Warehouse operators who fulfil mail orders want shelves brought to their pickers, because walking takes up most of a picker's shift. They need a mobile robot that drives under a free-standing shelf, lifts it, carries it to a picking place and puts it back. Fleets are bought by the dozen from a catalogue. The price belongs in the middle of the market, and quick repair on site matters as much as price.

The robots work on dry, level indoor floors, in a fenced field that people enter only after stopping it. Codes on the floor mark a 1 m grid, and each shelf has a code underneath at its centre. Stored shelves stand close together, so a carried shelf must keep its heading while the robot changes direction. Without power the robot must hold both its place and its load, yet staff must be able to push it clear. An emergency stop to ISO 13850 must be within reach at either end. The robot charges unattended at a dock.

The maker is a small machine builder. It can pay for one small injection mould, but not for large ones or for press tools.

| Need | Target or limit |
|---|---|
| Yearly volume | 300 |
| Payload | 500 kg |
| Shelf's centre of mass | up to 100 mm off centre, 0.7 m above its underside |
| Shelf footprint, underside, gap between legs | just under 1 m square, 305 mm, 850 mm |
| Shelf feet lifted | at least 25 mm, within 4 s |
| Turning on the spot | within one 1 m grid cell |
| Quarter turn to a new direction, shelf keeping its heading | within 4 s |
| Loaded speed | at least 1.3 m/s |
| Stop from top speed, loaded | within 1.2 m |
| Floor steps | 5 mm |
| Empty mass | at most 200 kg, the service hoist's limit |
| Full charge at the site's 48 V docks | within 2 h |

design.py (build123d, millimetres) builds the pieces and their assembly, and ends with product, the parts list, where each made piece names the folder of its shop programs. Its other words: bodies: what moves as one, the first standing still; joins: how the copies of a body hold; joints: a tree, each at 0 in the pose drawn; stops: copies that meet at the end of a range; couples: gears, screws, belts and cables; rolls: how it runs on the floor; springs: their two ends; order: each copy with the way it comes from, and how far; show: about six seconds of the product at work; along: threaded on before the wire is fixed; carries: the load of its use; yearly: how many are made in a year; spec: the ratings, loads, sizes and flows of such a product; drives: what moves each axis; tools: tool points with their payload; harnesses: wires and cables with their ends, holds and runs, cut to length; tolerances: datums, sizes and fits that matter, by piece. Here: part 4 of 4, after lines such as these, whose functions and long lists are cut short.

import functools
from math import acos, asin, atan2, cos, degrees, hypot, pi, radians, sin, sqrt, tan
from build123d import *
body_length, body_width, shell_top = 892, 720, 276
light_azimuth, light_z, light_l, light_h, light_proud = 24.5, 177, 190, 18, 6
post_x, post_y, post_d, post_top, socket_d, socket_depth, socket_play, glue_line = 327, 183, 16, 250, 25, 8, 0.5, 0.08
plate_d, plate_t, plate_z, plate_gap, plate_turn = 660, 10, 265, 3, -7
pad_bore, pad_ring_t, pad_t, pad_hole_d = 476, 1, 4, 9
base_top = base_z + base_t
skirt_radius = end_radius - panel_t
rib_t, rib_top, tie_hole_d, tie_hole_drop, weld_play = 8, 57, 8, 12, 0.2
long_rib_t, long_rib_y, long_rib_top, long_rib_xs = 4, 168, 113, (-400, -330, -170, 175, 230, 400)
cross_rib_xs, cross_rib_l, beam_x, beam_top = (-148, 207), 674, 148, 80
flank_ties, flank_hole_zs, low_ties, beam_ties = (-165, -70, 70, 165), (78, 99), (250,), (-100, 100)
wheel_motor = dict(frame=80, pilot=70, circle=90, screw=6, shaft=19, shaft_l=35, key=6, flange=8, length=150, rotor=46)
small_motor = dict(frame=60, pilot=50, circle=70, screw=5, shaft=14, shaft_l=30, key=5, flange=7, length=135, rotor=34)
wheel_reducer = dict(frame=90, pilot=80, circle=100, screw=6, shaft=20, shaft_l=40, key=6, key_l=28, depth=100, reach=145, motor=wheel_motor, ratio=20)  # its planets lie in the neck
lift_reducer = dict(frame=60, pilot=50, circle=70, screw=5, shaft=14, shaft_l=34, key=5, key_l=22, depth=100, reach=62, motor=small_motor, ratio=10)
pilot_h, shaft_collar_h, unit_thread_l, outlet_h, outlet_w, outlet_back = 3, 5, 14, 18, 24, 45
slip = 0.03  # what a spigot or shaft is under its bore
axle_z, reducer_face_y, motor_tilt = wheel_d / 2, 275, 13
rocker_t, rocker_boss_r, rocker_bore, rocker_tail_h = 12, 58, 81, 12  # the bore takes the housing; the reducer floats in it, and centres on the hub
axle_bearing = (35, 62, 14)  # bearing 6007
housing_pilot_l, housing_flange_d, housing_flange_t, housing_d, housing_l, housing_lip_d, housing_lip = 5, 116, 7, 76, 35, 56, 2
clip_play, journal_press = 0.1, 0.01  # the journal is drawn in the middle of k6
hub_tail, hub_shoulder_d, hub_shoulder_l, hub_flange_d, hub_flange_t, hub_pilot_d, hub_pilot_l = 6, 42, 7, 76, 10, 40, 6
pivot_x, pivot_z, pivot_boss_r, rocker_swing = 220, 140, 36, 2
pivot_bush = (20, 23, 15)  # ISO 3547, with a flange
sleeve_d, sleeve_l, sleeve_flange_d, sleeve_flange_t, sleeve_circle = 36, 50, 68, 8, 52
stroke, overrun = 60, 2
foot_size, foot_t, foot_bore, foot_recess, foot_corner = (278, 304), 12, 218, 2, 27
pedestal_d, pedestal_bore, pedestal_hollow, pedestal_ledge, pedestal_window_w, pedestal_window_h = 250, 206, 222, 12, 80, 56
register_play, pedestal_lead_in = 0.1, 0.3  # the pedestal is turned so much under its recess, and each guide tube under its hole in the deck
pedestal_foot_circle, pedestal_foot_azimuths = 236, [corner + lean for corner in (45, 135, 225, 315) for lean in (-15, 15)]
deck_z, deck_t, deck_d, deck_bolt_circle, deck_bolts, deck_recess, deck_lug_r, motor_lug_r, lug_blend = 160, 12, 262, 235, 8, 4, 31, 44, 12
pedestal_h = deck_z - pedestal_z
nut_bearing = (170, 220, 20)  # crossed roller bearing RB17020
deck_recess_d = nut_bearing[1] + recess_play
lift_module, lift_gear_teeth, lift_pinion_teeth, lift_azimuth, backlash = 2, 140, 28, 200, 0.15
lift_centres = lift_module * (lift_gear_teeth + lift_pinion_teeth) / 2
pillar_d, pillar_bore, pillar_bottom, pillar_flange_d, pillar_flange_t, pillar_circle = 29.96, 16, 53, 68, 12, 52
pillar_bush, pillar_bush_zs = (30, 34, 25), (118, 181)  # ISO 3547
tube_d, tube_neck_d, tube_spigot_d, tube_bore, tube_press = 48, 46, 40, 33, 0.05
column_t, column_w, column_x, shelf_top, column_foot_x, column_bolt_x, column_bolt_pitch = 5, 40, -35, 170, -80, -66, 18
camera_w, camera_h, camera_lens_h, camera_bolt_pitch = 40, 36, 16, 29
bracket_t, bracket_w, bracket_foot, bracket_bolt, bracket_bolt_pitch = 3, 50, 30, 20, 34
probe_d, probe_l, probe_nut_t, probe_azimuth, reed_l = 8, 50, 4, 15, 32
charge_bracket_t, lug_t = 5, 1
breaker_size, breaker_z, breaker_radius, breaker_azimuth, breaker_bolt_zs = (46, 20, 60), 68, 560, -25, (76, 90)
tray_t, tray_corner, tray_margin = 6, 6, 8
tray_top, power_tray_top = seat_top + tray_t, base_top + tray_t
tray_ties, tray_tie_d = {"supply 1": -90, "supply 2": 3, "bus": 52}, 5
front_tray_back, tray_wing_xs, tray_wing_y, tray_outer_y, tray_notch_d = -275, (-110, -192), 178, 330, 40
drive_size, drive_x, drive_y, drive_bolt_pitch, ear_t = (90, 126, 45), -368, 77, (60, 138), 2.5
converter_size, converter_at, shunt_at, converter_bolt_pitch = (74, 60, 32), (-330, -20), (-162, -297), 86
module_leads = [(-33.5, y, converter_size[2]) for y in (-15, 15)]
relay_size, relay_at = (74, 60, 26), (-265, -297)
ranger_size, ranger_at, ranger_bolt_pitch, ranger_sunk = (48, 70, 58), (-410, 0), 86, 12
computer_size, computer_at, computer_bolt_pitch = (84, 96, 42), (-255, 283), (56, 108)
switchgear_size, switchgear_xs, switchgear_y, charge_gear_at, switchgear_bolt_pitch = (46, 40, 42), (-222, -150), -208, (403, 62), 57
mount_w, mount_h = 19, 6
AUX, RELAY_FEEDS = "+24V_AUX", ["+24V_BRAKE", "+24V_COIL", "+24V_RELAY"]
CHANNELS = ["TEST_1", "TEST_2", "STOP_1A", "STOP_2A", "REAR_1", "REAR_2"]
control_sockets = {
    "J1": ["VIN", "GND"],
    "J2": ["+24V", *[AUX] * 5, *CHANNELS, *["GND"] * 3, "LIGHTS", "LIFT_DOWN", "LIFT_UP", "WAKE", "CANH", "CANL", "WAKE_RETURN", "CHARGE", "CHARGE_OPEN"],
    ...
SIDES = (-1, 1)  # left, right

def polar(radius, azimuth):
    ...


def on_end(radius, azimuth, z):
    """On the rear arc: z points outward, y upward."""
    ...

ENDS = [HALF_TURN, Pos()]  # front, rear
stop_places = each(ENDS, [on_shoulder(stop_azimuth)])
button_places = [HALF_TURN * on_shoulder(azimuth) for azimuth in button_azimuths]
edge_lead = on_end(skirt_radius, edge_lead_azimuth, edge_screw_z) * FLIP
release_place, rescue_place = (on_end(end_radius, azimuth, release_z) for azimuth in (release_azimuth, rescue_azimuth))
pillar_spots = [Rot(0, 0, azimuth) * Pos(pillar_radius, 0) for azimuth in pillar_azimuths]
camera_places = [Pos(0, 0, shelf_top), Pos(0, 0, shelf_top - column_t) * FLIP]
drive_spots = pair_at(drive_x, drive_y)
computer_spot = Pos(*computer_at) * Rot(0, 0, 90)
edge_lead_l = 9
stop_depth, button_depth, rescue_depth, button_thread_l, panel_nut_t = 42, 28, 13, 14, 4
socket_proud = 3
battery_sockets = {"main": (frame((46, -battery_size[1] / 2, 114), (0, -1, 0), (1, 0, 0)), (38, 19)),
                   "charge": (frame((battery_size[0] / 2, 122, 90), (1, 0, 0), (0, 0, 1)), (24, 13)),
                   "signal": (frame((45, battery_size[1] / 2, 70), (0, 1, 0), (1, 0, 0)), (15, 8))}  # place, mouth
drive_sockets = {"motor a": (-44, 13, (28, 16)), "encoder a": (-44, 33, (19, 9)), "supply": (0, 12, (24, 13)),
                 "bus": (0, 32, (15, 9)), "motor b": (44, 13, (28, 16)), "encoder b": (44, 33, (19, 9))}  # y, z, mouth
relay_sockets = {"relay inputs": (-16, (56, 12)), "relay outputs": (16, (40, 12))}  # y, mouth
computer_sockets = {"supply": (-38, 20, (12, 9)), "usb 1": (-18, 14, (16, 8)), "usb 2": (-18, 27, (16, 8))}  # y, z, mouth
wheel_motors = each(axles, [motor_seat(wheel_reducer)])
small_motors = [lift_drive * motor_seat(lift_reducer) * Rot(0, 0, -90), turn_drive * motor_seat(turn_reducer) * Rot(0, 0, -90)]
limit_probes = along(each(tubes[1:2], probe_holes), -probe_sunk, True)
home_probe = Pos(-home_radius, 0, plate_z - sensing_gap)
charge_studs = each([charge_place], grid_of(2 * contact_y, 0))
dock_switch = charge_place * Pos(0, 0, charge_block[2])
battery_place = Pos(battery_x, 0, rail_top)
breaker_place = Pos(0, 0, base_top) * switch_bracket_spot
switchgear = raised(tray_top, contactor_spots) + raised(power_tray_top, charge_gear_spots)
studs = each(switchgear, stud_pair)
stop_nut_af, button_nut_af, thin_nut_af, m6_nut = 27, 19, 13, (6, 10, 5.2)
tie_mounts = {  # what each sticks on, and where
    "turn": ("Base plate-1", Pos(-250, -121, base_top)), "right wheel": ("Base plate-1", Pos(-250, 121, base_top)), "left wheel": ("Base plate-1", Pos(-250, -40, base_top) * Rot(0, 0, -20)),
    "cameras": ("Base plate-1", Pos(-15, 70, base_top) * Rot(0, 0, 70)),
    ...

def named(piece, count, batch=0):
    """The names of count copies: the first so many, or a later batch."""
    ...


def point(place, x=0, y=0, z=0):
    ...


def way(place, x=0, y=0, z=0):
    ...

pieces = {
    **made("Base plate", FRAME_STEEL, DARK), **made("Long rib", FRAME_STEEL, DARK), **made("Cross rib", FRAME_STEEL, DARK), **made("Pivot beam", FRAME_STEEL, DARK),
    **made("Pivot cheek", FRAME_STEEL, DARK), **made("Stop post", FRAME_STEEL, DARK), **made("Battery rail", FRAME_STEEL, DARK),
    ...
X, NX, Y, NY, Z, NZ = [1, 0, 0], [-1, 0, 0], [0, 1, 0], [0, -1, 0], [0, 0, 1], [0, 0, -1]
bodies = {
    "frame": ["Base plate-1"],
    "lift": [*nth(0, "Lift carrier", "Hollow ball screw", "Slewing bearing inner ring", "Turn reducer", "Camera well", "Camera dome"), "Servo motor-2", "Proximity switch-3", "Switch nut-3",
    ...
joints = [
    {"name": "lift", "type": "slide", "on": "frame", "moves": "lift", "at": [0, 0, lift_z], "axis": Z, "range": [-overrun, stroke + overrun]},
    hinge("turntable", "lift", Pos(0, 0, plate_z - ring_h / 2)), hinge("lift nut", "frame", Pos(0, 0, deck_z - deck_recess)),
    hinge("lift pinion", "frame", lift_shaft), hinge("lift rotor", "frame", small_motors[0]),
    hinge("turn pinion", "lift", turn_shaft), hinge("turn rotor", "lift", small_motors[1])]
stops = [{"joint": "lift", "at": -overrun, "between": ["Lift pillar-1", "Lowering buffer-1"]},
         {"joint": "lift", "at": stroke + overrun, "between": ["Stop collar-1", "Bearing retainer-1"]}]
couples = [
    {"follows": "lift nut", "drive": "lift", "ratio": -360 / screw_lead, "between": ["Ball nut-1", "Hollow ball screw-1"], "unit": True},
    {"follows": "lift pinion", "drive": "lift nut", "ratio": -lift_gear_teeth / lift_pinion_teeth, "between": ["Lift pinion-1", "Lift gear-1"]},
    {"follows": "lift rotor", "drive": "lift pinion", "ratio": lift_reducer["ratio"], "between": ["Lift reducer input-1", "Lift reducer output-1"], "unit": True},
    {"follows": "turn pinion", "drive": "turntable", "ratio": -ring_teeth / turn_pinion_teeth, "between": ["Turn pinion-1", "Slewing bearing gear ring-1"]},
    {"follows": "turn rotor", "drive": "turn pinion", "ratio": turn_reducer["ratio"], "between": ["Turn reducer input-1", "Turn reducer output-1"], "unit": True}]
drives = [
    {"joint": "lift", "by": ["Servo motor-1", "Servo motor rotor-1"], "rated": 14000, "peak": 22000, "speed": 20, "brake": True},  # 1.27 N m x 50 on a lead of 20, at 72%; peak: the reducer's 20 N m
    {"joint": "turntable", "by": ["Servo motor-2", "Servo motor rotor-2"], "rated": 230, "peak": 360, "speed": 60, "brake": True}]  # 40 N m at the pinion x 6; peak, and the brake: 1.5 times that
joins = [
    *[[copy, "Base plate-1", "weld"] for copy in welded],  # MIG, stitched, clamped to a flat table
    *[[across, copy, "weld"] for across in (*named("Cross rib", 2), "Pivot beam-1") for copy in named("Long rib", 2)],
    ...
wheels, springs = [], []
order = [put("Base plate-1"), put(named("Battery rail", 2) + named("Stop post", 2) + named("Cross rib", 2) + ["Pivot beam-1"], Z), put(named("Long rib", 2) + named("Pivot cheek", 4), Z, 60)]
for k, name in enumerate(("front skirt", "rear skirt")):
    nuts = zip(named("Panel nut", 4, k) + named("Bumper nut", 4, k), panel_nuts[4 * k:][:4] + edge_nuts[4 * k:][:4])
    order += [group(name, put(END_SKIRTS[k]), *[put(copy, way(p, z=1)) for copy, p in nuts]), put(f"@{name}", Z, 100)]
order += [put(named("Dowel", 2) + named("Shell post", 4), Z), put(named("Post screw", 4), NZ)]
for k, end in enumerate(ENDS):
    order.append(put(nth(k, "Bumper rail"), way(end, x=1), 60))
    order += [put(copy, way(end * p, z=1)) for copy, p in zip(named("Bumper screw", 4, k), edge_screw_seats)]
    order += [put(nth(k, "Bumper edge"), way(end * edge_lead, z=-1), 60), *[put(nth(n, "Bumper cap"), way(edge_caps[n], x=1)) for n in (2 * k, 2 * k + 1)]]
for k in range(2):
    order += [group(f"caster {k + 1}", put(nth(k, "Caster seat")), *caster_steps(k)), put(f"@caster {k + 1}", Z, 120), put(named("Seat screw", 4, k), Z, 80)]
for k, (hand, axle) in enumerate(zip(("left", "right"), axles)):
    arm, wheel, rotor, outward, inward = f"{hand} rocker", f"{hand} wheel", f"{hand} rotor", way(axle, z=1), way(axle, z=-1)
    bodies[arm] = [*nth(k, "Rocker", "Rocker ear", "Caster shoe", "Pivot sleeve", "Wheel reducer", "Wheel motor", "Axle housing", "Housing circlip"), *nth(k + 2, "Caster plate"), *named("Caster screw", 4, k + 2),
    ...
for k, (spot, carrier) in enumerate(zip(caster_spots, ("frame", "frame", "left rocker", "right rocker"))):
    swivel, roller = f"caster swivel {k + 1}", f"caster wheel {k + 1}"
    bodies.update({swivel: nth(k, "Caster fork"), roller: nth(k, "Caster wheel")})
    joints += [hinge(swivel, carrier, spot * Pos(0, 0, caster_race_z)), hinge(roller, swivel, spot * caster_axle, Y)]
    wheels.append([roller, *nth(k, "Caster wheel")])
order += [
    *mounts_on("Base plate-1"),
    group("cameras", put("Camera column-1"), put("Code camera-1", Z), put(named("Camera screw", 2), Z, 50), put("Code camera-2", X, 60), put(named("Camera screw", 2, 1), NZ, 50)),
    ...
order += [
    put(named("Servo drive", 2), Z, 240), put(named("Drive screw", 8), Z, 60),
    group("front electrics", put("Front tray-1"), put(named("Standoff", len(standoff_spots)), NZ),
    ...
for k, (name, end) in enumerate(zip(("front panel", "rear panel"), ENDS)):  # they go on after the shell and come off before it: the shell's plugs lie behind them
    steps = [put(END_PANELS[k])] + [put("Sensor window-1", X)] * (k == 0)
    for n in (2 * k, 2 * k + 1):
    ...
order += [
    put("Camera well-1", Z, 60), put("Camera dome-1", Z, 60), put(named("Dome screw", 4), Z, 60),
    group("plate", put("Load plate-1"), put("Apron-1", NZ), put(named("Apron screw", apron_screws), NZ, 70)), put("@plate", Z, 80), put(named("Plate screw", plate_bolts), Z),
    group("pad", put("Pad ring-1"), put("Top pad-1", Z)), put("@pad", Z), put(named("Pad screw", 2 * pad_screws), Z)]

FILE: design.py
# ======== Wiring
# BAT+     48 V, 36 A: battery to main switch, a 40 A breaker; 10 mm2 as far as the distribution board. Lift and turntable never work at once.
# MOTOR+   48 V, 34 A: two contactors in series, distribution board; there 25 A for each servo drive (DRIVE1+, DRIVE2+; AWG10) and 10 A for the shunt regulator (SHUNT+; AWG16).
# LOGIC+   48 V, 36 A: main switch to first contactor; from its stud 2 A to the distribution board, 5 A fuse (CONVERTER+), converter and precharge relay.
# CHARGE+  55 V, 20 A: contact, charge contactor, 25 A fuse, battery; AWG10. The contacts are dead until the dock's magnet and the controller both close the coil's circuit.
# +24V     24 V, 3.8 A: converter (VIN), 5 A fuse on the control board; feeds the computer and the rails below; AWG20.
# +24V_AUX 24 V, 1 A: 2 A fuse on the control board; feeds sensors, lights, the charge contactor, and the drives' logic, which so keeps its encoder counts through a stop.
# BRAKES   24 V, 1.6 A: 2 A fuse on the control board (+24V_BRAKE), safety relay, drive bus; each drive switches it to its two brakes.
# FEED_1/2 24 V, 0.25 A: 0.5 A fuse on the control board (+24V_COIL), safety relay, the coils of the two contactors.
# STOP_OK  24 V, 0.03 A: 0.5 A fuse on the control board (+24V_RELAY, which also feeds the relay's logic), safety relay; the drives' quick-stop inputs and the precharge relay.
# RELEASE  24 V, 0.8 A: +24V or the rescue socket, each by a diode; 1.5 A fuse, release button, drive bus. It frees axis B of each drive: while the button is held the two wheel brakes are off and the robot can be pushed; lift and turntable stay braked.
# +3V3     3.3 V, 0.5 A: on the control board, for controller, gyro and CAN.
# Servo drive 1 runs motor, brake and encoder of turntable (axis A) and left wheel (B), drive 2 those of lift (A) and right wheel (B), each by its motor lead; CAN by the drive bus.
# The safety relay pulses two channels (TEST) and reads them at three inputs: through both stop buttons (STOP), through the front bumper (FRONT) and through the rear bumper (REAR).
# Opened or crossed, any of them starts a stop of category 1: STOP_OK drops at once and the drives ramp down at 1.2 m/s2, in 1.25 s and 0.94 m at most; contactors and brakes drop after 1.5 s.
# So the brakes close at rest, and work only if the supply fails (375 J each); the drives try them against the motors' torque at each start.
# The relay stays off until the resume button is pressed, and then only if the mirror contacts of both contactors are closed: a welded one bars the restart.
# Held down, the resume button overrides one pressed bumper for 10 s, never a stop button: the robot may then lower its shelf, or creep away from the end that FRONT_HIT or REAR_HIT names.
# Inputs of the control board: limit switches, home switch, obstacle sensor, the states of safety relay and bumpers, the motor rail's voltage and the charge contactor's mirror contact.
# The power button wakes the battery (WAKE, through both looms). The cameras hang on the computer's USB. There is no fan.
COLOURS = {"GND": "black", "CANH": "yellow", "CANL": "green", "LIGHTS": "blue", "WAKE": "violet", "STOP": "orange", "COIL": "grey", "NEAR": "white", "FAR": "grey", "RESUME": "white",
           "TEST": "yellow", "FRONT": "green", "REAR": "blue", "MIRROR": "violet", "RELEASE": "brown",
           "CHARGE": "grey", "PRECHARGE": "grey", "RAIL": "white", "U": "red", "V": "white", "W": "blue", "BRAKE+": "brown", "BRAKE-": "grey"}
CAN = {"CANH": "2", "CANL": "4"}  # pins at computer and battery
MARKED = "a marker sleeve behind each plug"
DRIVES_IN, TRAY_IN, BATTERY_IN, PORT_BUILT, PORT_IN, SHELL_BUILT, SHELL_ON = "Drive screw-1", "Tray screw-1", "Battery screw-1", "Rear unit screw-1", "Tray screw-5", "Push button nut-2", "Shell screw-4"
CONTROL, DISTRIBUTION, MAINS, FEEDS = "Control board-1", "Distribution board-1", "10 mm2 silicone", "AWG10 silicone"
terminals = {  # the nets on the pins of each plug and lead
    **control_sockets, "precharge": control_sockets["J8"],
    "relay inputs": ["TEST_1", "TEST_2", "STOP_1B", "STOP_2B", "REAR_1", "REAR_2", "TEST_1", "TEST_2", "FRONT_1", "FRONT_2", "RESUME_A", "RESUME_B", "MIRROR_A", "MIRROR_C"],
    "relay outputs": [*RELAY_FEEDS, "GND", "BRAKES", "FEED_1", "FEED_2", "STOP_OK", "FRONT_HIT", "REAR_HIT"],
    "front shell": ["STOP_1A", "STOP_2A", "RESUME_A", "WAKE", "STOP_2B", "STOP_1B", "WAKE_RETURN", "RESUME_B"], "rear shell": ["TEST_1", "TEST_2", "STOP_2A", "STOP_1A"],
    "rear stop": ["TEST_1", "STOP_1A", "TEST_2", "STOP_2A"], "front stop": ["STOP_1A", "STOP_1B", "STOP_2A", "STOP_2B"],
    "front bumper": ["TEST_1", "FRONT_1", "TEST_2", "FRONT_2"], "rear bumper": ["TEST_1", "REAR_1", "TEST_2", "REAR_2"],
    "power": ["WAKE", "WAKE_RETURN"], "resume": ["RESUME_A", "RESUME_B"], "coil 1": ["FEED_1", "COIL_1", "MIRROR_A", "MIRROR_B"], "coil 2": ["FEED_2", "COIL_2", "MIRROR_B", "MIRROR_C"],
    "rear panel": [AUX, "LIGHTS", *control_sockets["J9"]], "release": ["RELEASE_FEED", "RELEASE"], "rescue": ["RESCUE", "GND"],
    "dock": [AUX, AUX, "CHARGE", "CHARGE_OPEN"], "reed": [AUX, "DOCKED"], "coil 3": ["DOCKED", "CHARGE", AUX, "CHARGE_OPEN"],
    "sensor": [AUX, "GND", "NEAR", "FAR"], "computer": ["+24V", "CANH", "GND", "CANL"], "battery": ["WAKE", "CANH", "WAKE_RETURN", "CANL"],
    **dict.fromkeys(("left light", "right light"), [AUX, "LIGHTS"])}


def wire(net, start, end, size, amps):
    return [net, start, end, f"{size} {COLOURS.get(net.split('_')[0], 'red')}", amps]


def pin_of(end, net, k=0):
    """The k-th pin of that net."""
    return f"{end}.{[pin for pin, its in enumerate(terminals[end], 1) if its == net][k]}"


def between(start, end, nets=None, size="AWG22", amps=0.15, k=0):
    """A wire for each of the nets, or for all that the two ends share; at the start, the k-th pin of a net that has so many."""
    return [wire(net, pin_of(start, net, min(k, terminals[start].count(net) - 1)), pin_of(end, net), size, amps) for net in nets or terminals[end] if net in terminals[start]]


def end_on(copy, by, at, out, **more):
    return {"on": copy, "by": by, "at": list(at), "out": out, **more}


def tail(copy, by, place, depth, **more):
    """An end that lies depth behind its place."""
    return end_on(copy, by, point(place, z=-depth), way(place, z=-1), row=way(place, y=1), **more)


def socket_of(board, reference, **more):
    return {"board": board, "ref": reference, "keyed": MARKED, **more}


def drive_socket(k, name, by):
    y, z, _ = drive_sockets[name]
    return end_on(f"Servo drive-{k + 1}", by, point(drive_spots[k], drive_size[0] / 2 + socket_proud, y, base_top + z), X, row=Y, keyed=MARKED)


def battery_socket(name, by, after):
    place = battery_place * battery_sockets[name][0]
    return end_on("Battery-1", by, point(place, z=socket_proud), way(place, z=1), row=way(place, x=1), after=after)

def computer_socket(name, by):
    y, z, _ = computer_sockets[name]
    return end_on("Computer-1", by, point(computer_spot, -computer_size[0] / 2 - socket_proud, y, tray_top + z), NY, row=X, after=TRAY_IN)


def bumper_socket(k):
    place = ENDS[k] * edge_lead
    return end_on(f"Bumper edge-{k + 1}", "M8 4", point(place, z=edge_lead_l), way(place, z=1), row=way(place, x=1), exit=Z)


def breaker_terminal(z, out):
    return end_on("Main switch-1", "ferrule", point(breaker_place, 10 - bracket_t - breaker_size[0], 0, z - base_top), out)


def stud_lug(k, out, layer=0):
    return end_on([*named("Contactor", 3), "Charge fuse-1"][k // 2], "ring M6", point(studs[k], z=layer * lug_t), out, row=Z)


def contact_lug(k):
    return end_on(f"Charge contact-{k + 1}", "ring M6", point(charge_studs[k], z=-m6_nut[2]), [0, SIDES[k], 0], row=NX)


plug_pairs = {  # where a cover or the charge port parts from its loom: loom, lead, kind, place, and the way the loom's half comes off
    "front shell": ("Front loom", "Front button lead", "Micro-Fit 2x4", [-318, -212, 160], NZ), "rear shell": ("Signal loom", "Rear button lead", "Micro-Fit 2x2", [342, 190, 142], NZ),
    "rear panel": ("Signal loom", "Rear light lead", "JST SM 6", [362, 208, 128], NZ), "dock": ("Signal loom", "Dock lead", "JST SM 4", [395, 150, 108], Y)}


def loom_half(name):
    _, lead, by, at, out = plug_pairs[name]
    return {"by": by, "at": at, "out": out, "row": X, "mates": f"{lead}.{name}"}


def lead_half(name, after):
    loom, *_, out = plug_pairs[name]
    return dict(loom_half(name), out=[-v for v in out], mates=f"{loom}.{name}", after=after)


def mount_ties(bundles):
    """Ties on the named mounts, each round a bundle of the diameter given."""
    return {name: {"tie": f"Tie mount-{list(tie_mounts).index(name) + 1}", "at": point(tie_mounts[name][1], z=mount_h + d / 2), "along": way(tie_mounts[name][1], x=1)}
            for name, d in bundles.items()}


def rib_ties(k, xs, d, z=None):
    """Ties through the holes of a long rib, round a bundle that lies on its edge, or on its inner flank at height z."""
    return {f"x{x}": {"tie": f"Long rib-{k + 1}", "along": X,
                      "at": [x, SIDES[k] * (long_rib_y - long_rib_t / 2 - d / (2 if z else 5)), z or (rib_top if x in low_ties else long_rib_top) + d / 2]} for x in xs}


def tray_tie(name, d):
    """A tie through the front tray, round a bundle that passes along its edge."""
    return {name: {"tie": "Front tray-1", "at": [front_tray_back + d / 2, tray_ties[name], tray_top - tray_t / 2], "along": Y}}


def along_rib(xs):
    """A run from tie to tie, all but taut."""
    return [word for x, following in zip(xs, xs[1:]) for word in (f"x{x}", abs(following - x) + 0.2)] + [f"x{xs[-1]}"]


def motor_lead(name, copy, place, motor, drive, axis, amps, holds, runs):
    signals = (("+5V", "red"), ("0V", "black"), ("A+", "green"), ("A-", "yellow"), ("B+", "white"), ("B-", "brown"), ("HALL_U", "grey"), ("HALL_V", "blue"), ("HALL_W", "violet"))
    outlet = point(place, (motor["frame"] + outlet_h) / 2, 0, outlet_back + outlet_w / 2 - motor["length"])
    return {"name": f"{name} motor lead", "after": DRIVES_IN, "holds": holds, "runs": runs,
            "ends": {"motor": end_on(copy, "lead", outlet, way(place, z=1), row=way(place, y=1)),
                     "power": drive_socket(drive, f"motor {axis}", "pluggable 5.08 5"), "encoder": drive_socket(drive, f"encoder {axis}", "Micro-Fit 2x5")},
            "wires": [wire(net, f"motor.{pin}", f"power.{pin}", *(("AWG16 silicone", amps) if pin < 4 else ("AWG22 silicone", 0.4)))
                      for pin, net in enumerate(("U", "V", "W", "BRAKE+", "BRAKE-"), 1)],
            "cables": [{"kind": "9x0.08 screened twisted-pair flex cable", "d": 4.8, "from": "motor", "to": "encoder",
                        "cores": [[net, str(5 + pin), str(pin), colour, 0.1] for pin, (net, colour) in enumerate(signals, 1)]}]}


def probe_cable(reference, end, net, k):
    cores = zip(((AUX, k), ("GND", k), (net, 0)), ("brown", "blue", "black"))
    return {"kind": "3x0.14 flex cable", "d": 3.2, "from": reference, "to": end,
            "cores": [[core[0], pin_of(reference, *core).split(".")[1], str(pin), colour, 0.02] for pin, (core, colour) in enumerate(cores, 1)]}


def can_pair(start, end, pins):
    return {"kind": "2x0.22 twisted pair cable", "d": 3.4, "from": start, "to": end, "cores": [[net, pin, CAN[net], COLOURS[net], 0.05] for net, pin in zip(CAN, pins)]}


def plain_lead(name, start, end, nets, size, amps, run, holds=(), after=TRAY_IN):
    via = ["from", *run, "to"]
    return {"name": name, "after": after, "ends": {"from": start, "to": end}, "holds": dict(holds), "runs": [{"via": via, "cover": "twisted"} if len(nets) > 1 else via],
            "wires": [wire(net, f"from.{pin}", f"to.{pin}", size, amps) for pin, net in enumerate(nets, 1)]}


def braid(*via):
    return {"via": list(via), "cover": "braid"}


forward_ties = flank_ties[2::-1]
harnesses = [
    {"name": "Camera cables", "after": "Foot screw-1",
     "ends": {"upper": end_on("Code camera-1", "micro USB", point(camera_places[0], 0, camera_w / 2, camera_h / 2), Y, row=X, exit=NZ),
              "lower": end_on("Code camera-2", "micro USB", point(camera_places[1], 0, camera_w / 2, camera_h / 2), NY, row=X, exit=NZ),
              "usb 1": computer_socket("usb 1", "USB-A"), "usb 2": computer_socket("usb 2", "USB-A")},
     "holds": {"column": {"tie": "Camera column-1", "at": [column_x + 3.5, 0, 75], "along": Z}, **mount_ties({"cameras": 7}), **rib_ties(1, flank_ties[:2], 7, 106)},
     "runs": [["upper", 130, [-10, 27, 130], "column"], ["lower", 90, "column"], ["column", 95, "cameras", 176, [0, 104, 56], [6, 127, 68], [-5, 152, 85], *along_rib(forward_ties[1:])],
              ["x-165", 115, [-215, 166, 112], "usb 1"], ["x-165", 125, [-215, 160, 120], "usb 2"]],
     "cables": [{"kind": "USB cable", "d": 3.8, "from": camera_end, "to": port, "amps": 0.4} for camera_end, port in (("upper", "usb 1"), ("lower", "usb 2"))]},

    {"name": "Power loom", "after": "Bracket screw-1",
     "ends": {"battery": battery_socket("main", "SB50", BATTERY_IN), "line": breaker_terminal(breaker_z + breaker_size[2], Z), "load": breaker_terminal(breaker_z, NZ),
              "feed": stud_lug(0, Y), "tap": stud_lug(0, NX, 1), "rail": stud_lug(3, Y), "J1": socket_of(DISTRIBUTION, "J1", mm2=10)},
     "holds": {**rib_ties(0, flank_ties + low_ties, 13.5), "rear": {"at": [292, -184, 60], "along": [-1, 0.6, 0]}},
     "runs": [["battery", 57, [356, -212, 160], "line"], ["battery", 145, [340, -205, 155], [316, -204, 110], "rear"], ["load", 85, [325, -206, 42], "rear"],
              braid("rear", 49, "x250", 116, [205, -163, 100], *along_rib(flank_ties[::-1])), ["x-165", 100, [-215, -160, 135], "feed"], ["x-165", 175, [-235, -140, 145], [-268, -140, 188], "J1"],
              ["tap", 102, [-275, -185, 178], "J1"], ["rail", 195, [-165, -166, 160], [-255, -158, 185], "J1"]],
     "wires": [wire("BAT+", "battery.1", "line.1", MAINS, 36), wire("LOGIC+", "load.1", "feed.1", MAINS, 36), wire("LOGIC+", "tap.1", "J1.1", MAINS, 2),
               wire("GND", "battery.2", "J1.2", MAINS, 36), wire("MOTOR+", "rail.1", "J1.3", MAINS, 34)]},

    {"name": "Charge lead", "after": PORT_BUILT, "ends": {"battery": battery_socket("charge", "XT90", PORT_IN), "minus": contact_lug(1), "fuse": stud_lug(7, Y)},
     "runs": [["battery", 86, [416, 100, 137], "minus"], ["battery", 95, [416, 122, 115], [405, 112, 90], "fuse"]],
     "wires": [wire("GND", "battery.1", "minus.1", FEEDS, 20), wire("CHARGE+", "battery.2", "fuse.1", FEEDS, 20)]},
    plain_lead("Charge link", stud_lug(6, NY), stud_lug(5, Y), ["FUSED+"], FEEDS, 20, [75], after=PORT_BUILT),
    plain_lead("Contact link", stud_lug(4, NY), contact_lug(0), ["CONTACT+"], FEEDS, 20, [110, [402, -108, 108]], after=PORT_BUILT),
    {"name": "Dock lead", "after": PORT_BUILT, "holds": mount_ties({"charge port": 4}),
     "ends": {"dock": lead_half("dock", PORT_IN), "reed": tail("Dock switch-1", "lead", dock_switch, reed_l),
              "coil 3": end_on("Contactor-3", "lead", point(switchgear[2], 0, -14, switchgear_size[2]), Z, row=Y)},
     "runs": [["dock", 145, [398, 80, 108], "charge port", 75, "coil 3"], ["charge port", 70, [400, -20, 112], "reed"]],
     "wires": [*between("dock", "reed"), *between("reed", "coil 3", ["DOCKED"]), *between("dock", "coil 3", k=1)]},

    motor_lead("Turn", "Servo motor-2", small_motors[1], small_motor, 0, "a", 10,
               {"beam": {"tie": "Pivot beam-1", "at": [beam_x, beam_ties[0], beam_top + 4.5], "along": Y}, **rib_ties(0, forward_ties, 9, 83.5), **mount_ties({"turn": 9})},
               [braid("motor", 218, [156, -10, 112], "beam", 125, [135, -150, 84], *along_rib(forward_ties), 112, "turn"), ["turn", 65, "power"], ["turn", 69, "encoder"]]),
    motor_lead("Lift", "Servo motor-1", small_motors[0], small_motor, 1, "a", 10, {}, [["motor", 140, "power"], ["motor", 135, "encoder"]]),
    *[motor_lead(tie.capitalize(), f"Wheel motor-{k + 1}", wheel_motors[k], wheel_motor, k, "b", 12, {**rib_ties(k, forward_ties, 9, 93.5), **mount_ties({tie: 9})},
                 [braid("motor", 192, [190, SIDES[k] * 155, 145], [140, SIDES[k] * 138, 116], *along_rib(forward_ties), *approach, tie), [tie, 65, "power"], [tie, 69, "encoder"]])
      for k, (tie, approach) in enumerate((("left wheel", [186, [-205, -120, 65], [-212, -62, 46]]), ("right wheel", [118])))],

    plain_lead("Drive supply 1", socket_of(DISTRIBUTION, "J2"), drive_socket(0, "supply", "XT90"), ("GND", "DRIVE1+"), FEEDS, 22,
               [140, [-282, -62, 186], [-264, -56, 135], "supply 1", 115, [-264, -112, 72]], tray_tie("supply 1", 11)),
    plain_lead("Drive supply 2", socket_of(DISTRIBUTION, "J3"), drive_socket(1, "supply", "XT90"), ("GND", "DRIVE2+"), FEEDS, 22,
               [170, [-305, -48, 190], [-268, -32, 145], "supply 2", 125, [-268, 55, 70]], tray_tie("supply 2", 11)),
    plain_lead("Shunt lead", socket_of(DISTRIBUTION, "J4"), end_on("Shunt regulator-1", "lead", point(Pos(*shunt_at, tray_top), *module_leads[1]), Z, row=Y), ("GND", "SHUNT+"), "AWG16 silicone", 2,
               [185, [-345, -125, 168], [-312, -175, 145], "shunt", 125, [-222, -258, 158]], mount_ties({"shunt": 6})),
    plain_lead("Converter input", socket_of(DISTRIBUTION, "J5"), end_on("Converter-1", "lead", point(Pos(*converter_at, tray_top), *module_leads[0]), Z, row=Y), ("CONVERTER+", "GND"), "AWG18", 2, [65]),
    plain_lead("Converter output", end_on("Converter-1", "lead", point(Pos(*converter_at, tray_top), *module_leads[1]), Z, row=Y), socket_of(CONTROL, "J1"), ("VIN", "GND"), "AWG18", 3.8, [65]),

    {"name": "Drive bus", "after": TRAY_IN,
     "ends": {"J5": socket_of(CONTROL, "J5"), "near": drive_socket(1, "bus", "Micro-Fit 2x4"), "far": drive_socket(0, "bus", "Micro-Fit 2x4")},
     "holds": {**tray_tie("bus", 5.5), **mount_ties({"drive bus": 5.5})},
     "runs": [{"via": via, "cover": "twisted"} for via in (["J5", 55, "bus", 75, "near"], ["near", 100, [-300, 55, 85], "drive bus", 100, [-300, -55, 85], "far"])],
     "wires": [wire(net, f"{start}.{pin}", f"{end}.{pin}", "AWG22" if amps > 0.1 else "AWG24", drives_fed * amps)
               for start, end, drives_fed in (("J5", "near", 2), ("near", "far", 1)) for pin, (net, amps) in enumerate(zip(terminals["J5"], (0.8, 0.25, 0.01, 0.02, 0.8, 0.25, 0.4, 0.02)), 1)]},

    {"name": "Home switch lead", "after": TRAY_IN,
     "ends": {"J6": socket_of(CONTROL, "J6"), "switch": tail("Proximity switch-3", "lead", home_probe, probe_l)}, "holds": mount_ties({"home": 3.2}),
     "runs": [["switch", 270, [-218, 35, 140], [-255, 105, 105], "home", 110, [-262, 60, 100], [-268, 55, 145], "J6"]], "cables": [probe_cable("J6", "switch", "HOME", 0)]},

    {"name": "Front loom", "after": TRAY_IN,
     "ends": {**{reference: socket_of(CONTROL, reference) for reference in ("J3", "J4", "J8")}, "precharge": socket_of(DISTRIBUTION, "J6"),
              "right light": socket_of("Light board-1", "J1"), "left light": socket_of("Light board-2", "J1"), "front shell": loom_half("front shell"),
              "sensor": end_on("Obstacle sensor-1", "lead", point(Pos(*ranger_at, tray_top), 15, ranger_size[1] / 2, 6), Y, row=X),
              **{name: end_on("Safety relay-1", f"pluggable 3.81 {len(terminals[name])}", point(Pos(*relay_at, tray_top), 0, y, relay_size[2] + socket_proud), Z, row=X)
                 for name, (y, _) in relay_sockets.items()},
              "front bumper": bumper_socket(0),
              **{f"coil {k + 1}": end_on(f"Contactor-{k + 1}", "lead", point(switchgear[k], 0, -switchgear_size[1] / 2, 14), NY, row=Z) for k in range(2)}},
     "holds": {**mount_ties({"front right": 3, "front middle": 9.5, "front left": 9.5, "safety": 9.5, "coils": 5.5}),
               "board": {"at": [-386, 58, 140], "along": [0.2, 1, 0.4]}, "left": {"at": [-372, -198, 128], "along": [0.6, -1, 0]}},
     "runs": [["J3", 135, [-380, 85, 158], "front right", 130, [-355, 200, 150], "right light"], ["J3", 110, [-388, 60, 158], [-400, 62, 128], "sensor"],
              ["J3", 80, [-372, 70, 160], "board"], ["J4", 135, [-335, 88, 165], "board"], ["J8", 115, [-345, 78, 155], "board"],
              braid("board", 65, "front middle", 135, "front left", 80, "left", 60, "safety"), ["front left", 75, [-382, -150, 148], "precharge"],
              ["left", 88, [-386, -193, 104], "front bumper"], ["left", 80, [-345, -218, 155], "left light"], ["safety", 50, "front shell"],
              ["safety", 120, [-285, -265, 170], "relay outputs"], ["safety", 145, [-298, -285, 170], "relay inputs"],
              ["safety", 80, "coils", 55, "coil 1"], ["coils", 125, [-190, -246, 126], "coil 2"]],
     "wires": [*between("J3", "sensor", size="AWG24"), *between("J3", "left light", [AUX], "AWG24", k=1), *between("J3", "left light", ["LIGHTS"], "AWG24"), *between("J3", "right light", size="AWG24", k=2),
               *between("J8", "precharge", size="AWG24", amps=0.02),
               *between("J4", "relay outputs", ["+24V_BRAKE", "BRAKES"], "AWG20", 1.6), *between("J4", "relay outputs", [*RELAY_FEEDS[1:], "GND", "STOP_OK"], amps=0.25),
               *between("J3", "relay outputs", ["FRONT_HIT", "REAR_HIT"], "AWG24", 0.01), *between("J4", "relay inputs", CHANNELS[:2] + CHANNELS[4:], "AWG24", 0.02),
               *between("relay inputs", "front bumper", size="AWG24", amps=0.02, k=1),
               *[link for pair in (("relay inputs", "front shell"), ("J4", "front shell"), ("J3", "front shell"), ("coil 1", "coil 2"),
                                   *((end, coil) for end in (*relay_sockets, "J4") for coil in ("coil 1", "coil 2"))) for link in between(*pair)]]},

    {"name": "Signal loom", "after": TRAY_IN,
     "ends": {"J2": socket_of(CONTROL, "J2"), "J9": socket_of(CONTROL, "J9"), "computer": computer_socket("supply", "Micro-Fit 2x2"), "battery": battery_socket("signal", "JST XH 4", BATTERY_IN),
              **{name: loom_half(name) for name in ("rear shell", "rear panel", "dock")}, "rear bumper": bumper_socket(1),
              **{name: tail(f"Proximity switch-{k + 1}", "lead", limit_probes[k], probe_l) for k, name in enumerate(("down", "up"))}},
     "holds": {**rib_ties(1, flank_ties[:2], 11), **rib_ties(1, flank_ties[2:] + low_ties, 9), "post": {"tie": "Shell post-4", "at": [post_x + post_d / 2 + 4.5, post_y, 84], "along": Z}},
     "runs": [braid("J2", 160, [-262, 135, 160], *along_rib(flank_ties), 110, "x250", 120, [322, 162, 56], "post"), ["x-165", 120, [-205, 185, 130], "computer"],
              ["J9", 150, [-262, 160, 150], "x-165"],
              ["x-70", 120, [-20, 152, 85], "down"], ["x-70", 88, [-40, 164, 130], [-22, 152, 124], "up"], ["post", 62, [352, 178, 116], "battery"], ["post", 55, "rear shell"], ["post", 55, "rear panel"],
              ["post", 85, [365, 185, 108], "dock"], ["post", 105, [362, 192, 102], "rear bumper"]],
     "wires": [*between("J2", "computer", ["+24V", "GND"], "AWG20", 0.7, 2), *between("J2", "battery", terminals["power"], "AWG24", 0.01), *between("J2", "rear panel", [AUX, "LIGHTS"], "AWG24", k=2),
               *between("J9", "rear panel", size="AWG24", amps=0.8), *between("J2", "rear shell", size="AWG24", amps=0.02),
               *between("rear shell", "rear bumper", size="AWG24", amps=0.02), *between("J2", "rear bumper", CHANNELS[4:], "AWG24", 0.02),
               *between("J2", "dock", [AUX, "CHARGE", "CHARGE_OPEN"], k=3), wire(AUX, pin_of("J2", AUX, 4), pin_of("dock", AUX, 1), "AWG22", 0.01)],
     "cables": [probe_cable("J2", "down", "LIFT_DOWN", 0), probe_cable("J2", "up", "LIFT_UP", 1),
                can_pair("J2", "computer", [pin_of("J2", net).split(".")[1] for net in CAN]), can_pair("computer", "battery", CAN.values())]},

    {"name": "Front button lead", "after": SHELL_BUILT,
     "ends": {"front shell": lead_half("front shell", SHELL_ON), "front stop": tail("Emergency stop button-1", "spade 2.8", stop_places[0], stop_depth, pitch=5),
              **{name: tail(f"Push button-{k + 1}", "spade 2.8", button_places[k], button_depth, pitch=7) for k, name in enumerate(("power", "resume"))}},
     "runs": [["front shell", 75, "front stop"], ["front shell", 50, "power"], ["front shell", 65, "resume"]],
     "wires": [link for button in ("front stop", "power", "resume") for link in between("front shell", button)]},
    {"name": "Rear button lead", "after": SHELL_BUILT, "runs": [["rear shell", 55, "rear stop"]], "wires": between("rear shell", "rear stop"),
     "ends": {"rear shell": lead_half("rear shell", SHELL_ON), "rear stop": tail("Emergency stop button-2", "spade 2.8", stop_places[1], stop_depth, pitch=5)}},
    {"name": "Rear light lead", "after": "Rescue socket nut-1",
     "ends": {"rear panel": lead_half("rear panel", "@rear panel"), "left light": socket_of("Light board-3", "J1"), "right light": socket_of("Light board-4", "J1"),
              "release": tail("Push button-3", "spade 2.8", release_place, button_depth, pitch=7), "rescue": tail("Rescue socket-1", "solder", rescue_place, rescue_depth, pitch=4)},
     "holds": {name: {"by": "tape", "on": "Rear panel-1", "at": point(place), "along": way(place, x=1)}
               for name, place in zip(("left", "middle", "right"), [on_end(skirt_radius - 1.5, azimuth, light_z) for azimuth in (-11, 0, 11)])},
     "runs": [["rear panel", 60, [348, 212, 165], "right light"], ["rear panel", 145, [405, 140, 158], "right", 109, "middle", 109, "left", 160, [405, -128, 176], [355, -195, 182], "left light"],
              ["rear panel", 80, [340, 215, 155], "release"], ["rear panel", 150, [335, 228, 158], [322, 266, 148], "rescue"]],
     "wires": [link for end in ("left light", "right light") for link in between("rear panel", end, size="AWG26", amps=0.05)]
              + [link for end in ("release", "rescue") for link in between("rear panel", end, amps=0.8)]}]


def fits(seat, *sizes, register=None):
    """The face that a piece seats on, and its close diameters, each by x, y, height, diameter and band; given a point on the first as register, the rest lie true to it within 0.05."""
    placed = {"position": 0.05} if register else {}
    return {"general": "ISO 2768-mK", "datums": [seat, register] if register else [seat],
            "features": [{"at": [x, y, z], "d": d, "size": band, "ra": 1.6, **(placed if k else {})} for k, (x, y, z, d, band) in enumerate(sizes)]}


def tube_seats(z, diameter):
    return [(p.position.X, p.position.Y, z, diameter, "H7") for p in pillar_spots]


tolerances = {
    "Pedestal": fits([*polar(pedestal_foot_circle / 2, 45), 0], (0, 0, pedestal_h / 2, pedestal_d - register_play, "h7"), (0, 0, pedestal_h - 8, nut_bearing[1], "H7"),
                     register=[*polar((pedestal_d - register_play) / 2, 45), foot_recess]),
    "Lift foot": fits([0, pedestal_d / 2 + 5, 0], (0, 0, foot_t - foot_recess / 2, pedestal_d, "H8"), *tube_seats(foot_t / 2, tube_spigot_d), register=[pedestal_d / 2, 0, foot_t - foot_recess / 2]),
    "Deck": fits([*polar(deck_bolt_circle / 2, 180 / deck_bolts), 0], (0, 0, deck_recess / 2, deck_recess_d, "H9"), *tube_seats(deck_t / 2, tube_neck_d),
                 (*polar(lift_centres, lift_azimuth), deck_t / 2, lift_reducer["pilot"], "H7"), register=[deck_recess_d / 2, 0, deck_recess / 2]),
    "Guide tube": fits([tube_d / 2 - 2, 0, base_top + foot_t], (0, 0, base_top + foot_t / 2, tube_spigot_d + tube_press, "js6"), (0, 0, deck_z + deck_t / 2, tube_neck_d - register_play, "h7"),
                       (0, 0, pillar_bush_zs[1], pillar_bush[1], "H7"), register=[(tube_spigot_d + tube_press) / 2, 0, base_top + foot_t / 2]),
    "Lift pillar": fits([pillar_circle / 2, 0, 0], (0, 0, -stroke, pillar_d, "js6")),
    "Rocker": fits([pivot_x / 2, 0, 0], (0, 0, rocker_t / 2, rocker_bore, "H8"), (pivot_x, pivot_z - axle_z, rocker_t / 2, sleeve_d, "H8")),
    "Pivot sleeve": fits([sleeve_circle / 2, 0, rocker_t], (0, 0, sleeve_l / 2, pivot_bush[1], "H7"), (0, 0, rocker_t / 2, sleeve_d - slip, "h8")),
    "Axle housing": fits([wheel_reducer["circle"] / 2, 0, 0], (0, 0, axle_bearing[2], axle_bearing[1], "H7"), (0, 0, -housing_pilot_l / 2, rocker_bore - slip, "h8")),
    "Wheel hub": fits([-hub_shoulder_d / 2 + 1, 0, 2 * axle_bearing[2]], (0, 0, axle_bearing[2], axle_bearing[0] + journal_press, "js6"))}
payload_kg = 500
product = {
    "name": "Warehouse shelf-lifting mobile robot, 500 kg",
    "yearly": 300,
    "pieces": pieces, "bodies": bodies, "joins": joins, "joints": joints, "stops": stops, "couples": couples, "springs": springs, "drives": drives,
    "rolls": {"along": [1, 0, 0], "wheels": wheels},
    "tools": [{"on": "Top pad-1", "at": [0, 0, plate_z + plate_t + pad_ring_t + pad_t], "payload_kg": payload_kg}],  # a shelf's centre of mass lies about 0.7 m higher
    "carries": [{"on": ["Top pad-1"], "newtons": round(9.81 * payload_kg)}],  # pad and pad ring lie flat on the load plate
    "order": order, "harnesses": harnesses, "tolerances": tolerances,
    "spec": {"size": [912, body_width, 280], "grams": 144000, "volts": 48},
    "show": [{"light": True, "seconds": 0.3}, {"move": {"roll": -500}, "seconds": 1.3}, {"move": {"lift": stroke}, "seconds": 1.5}, {"move": {"turntable": 90}, "seconds": 1.5},
             {"move": {"roll": 0}, "seconds": 1.3}, {"move": {"lift": 0}, "seconds": 1.2}]}
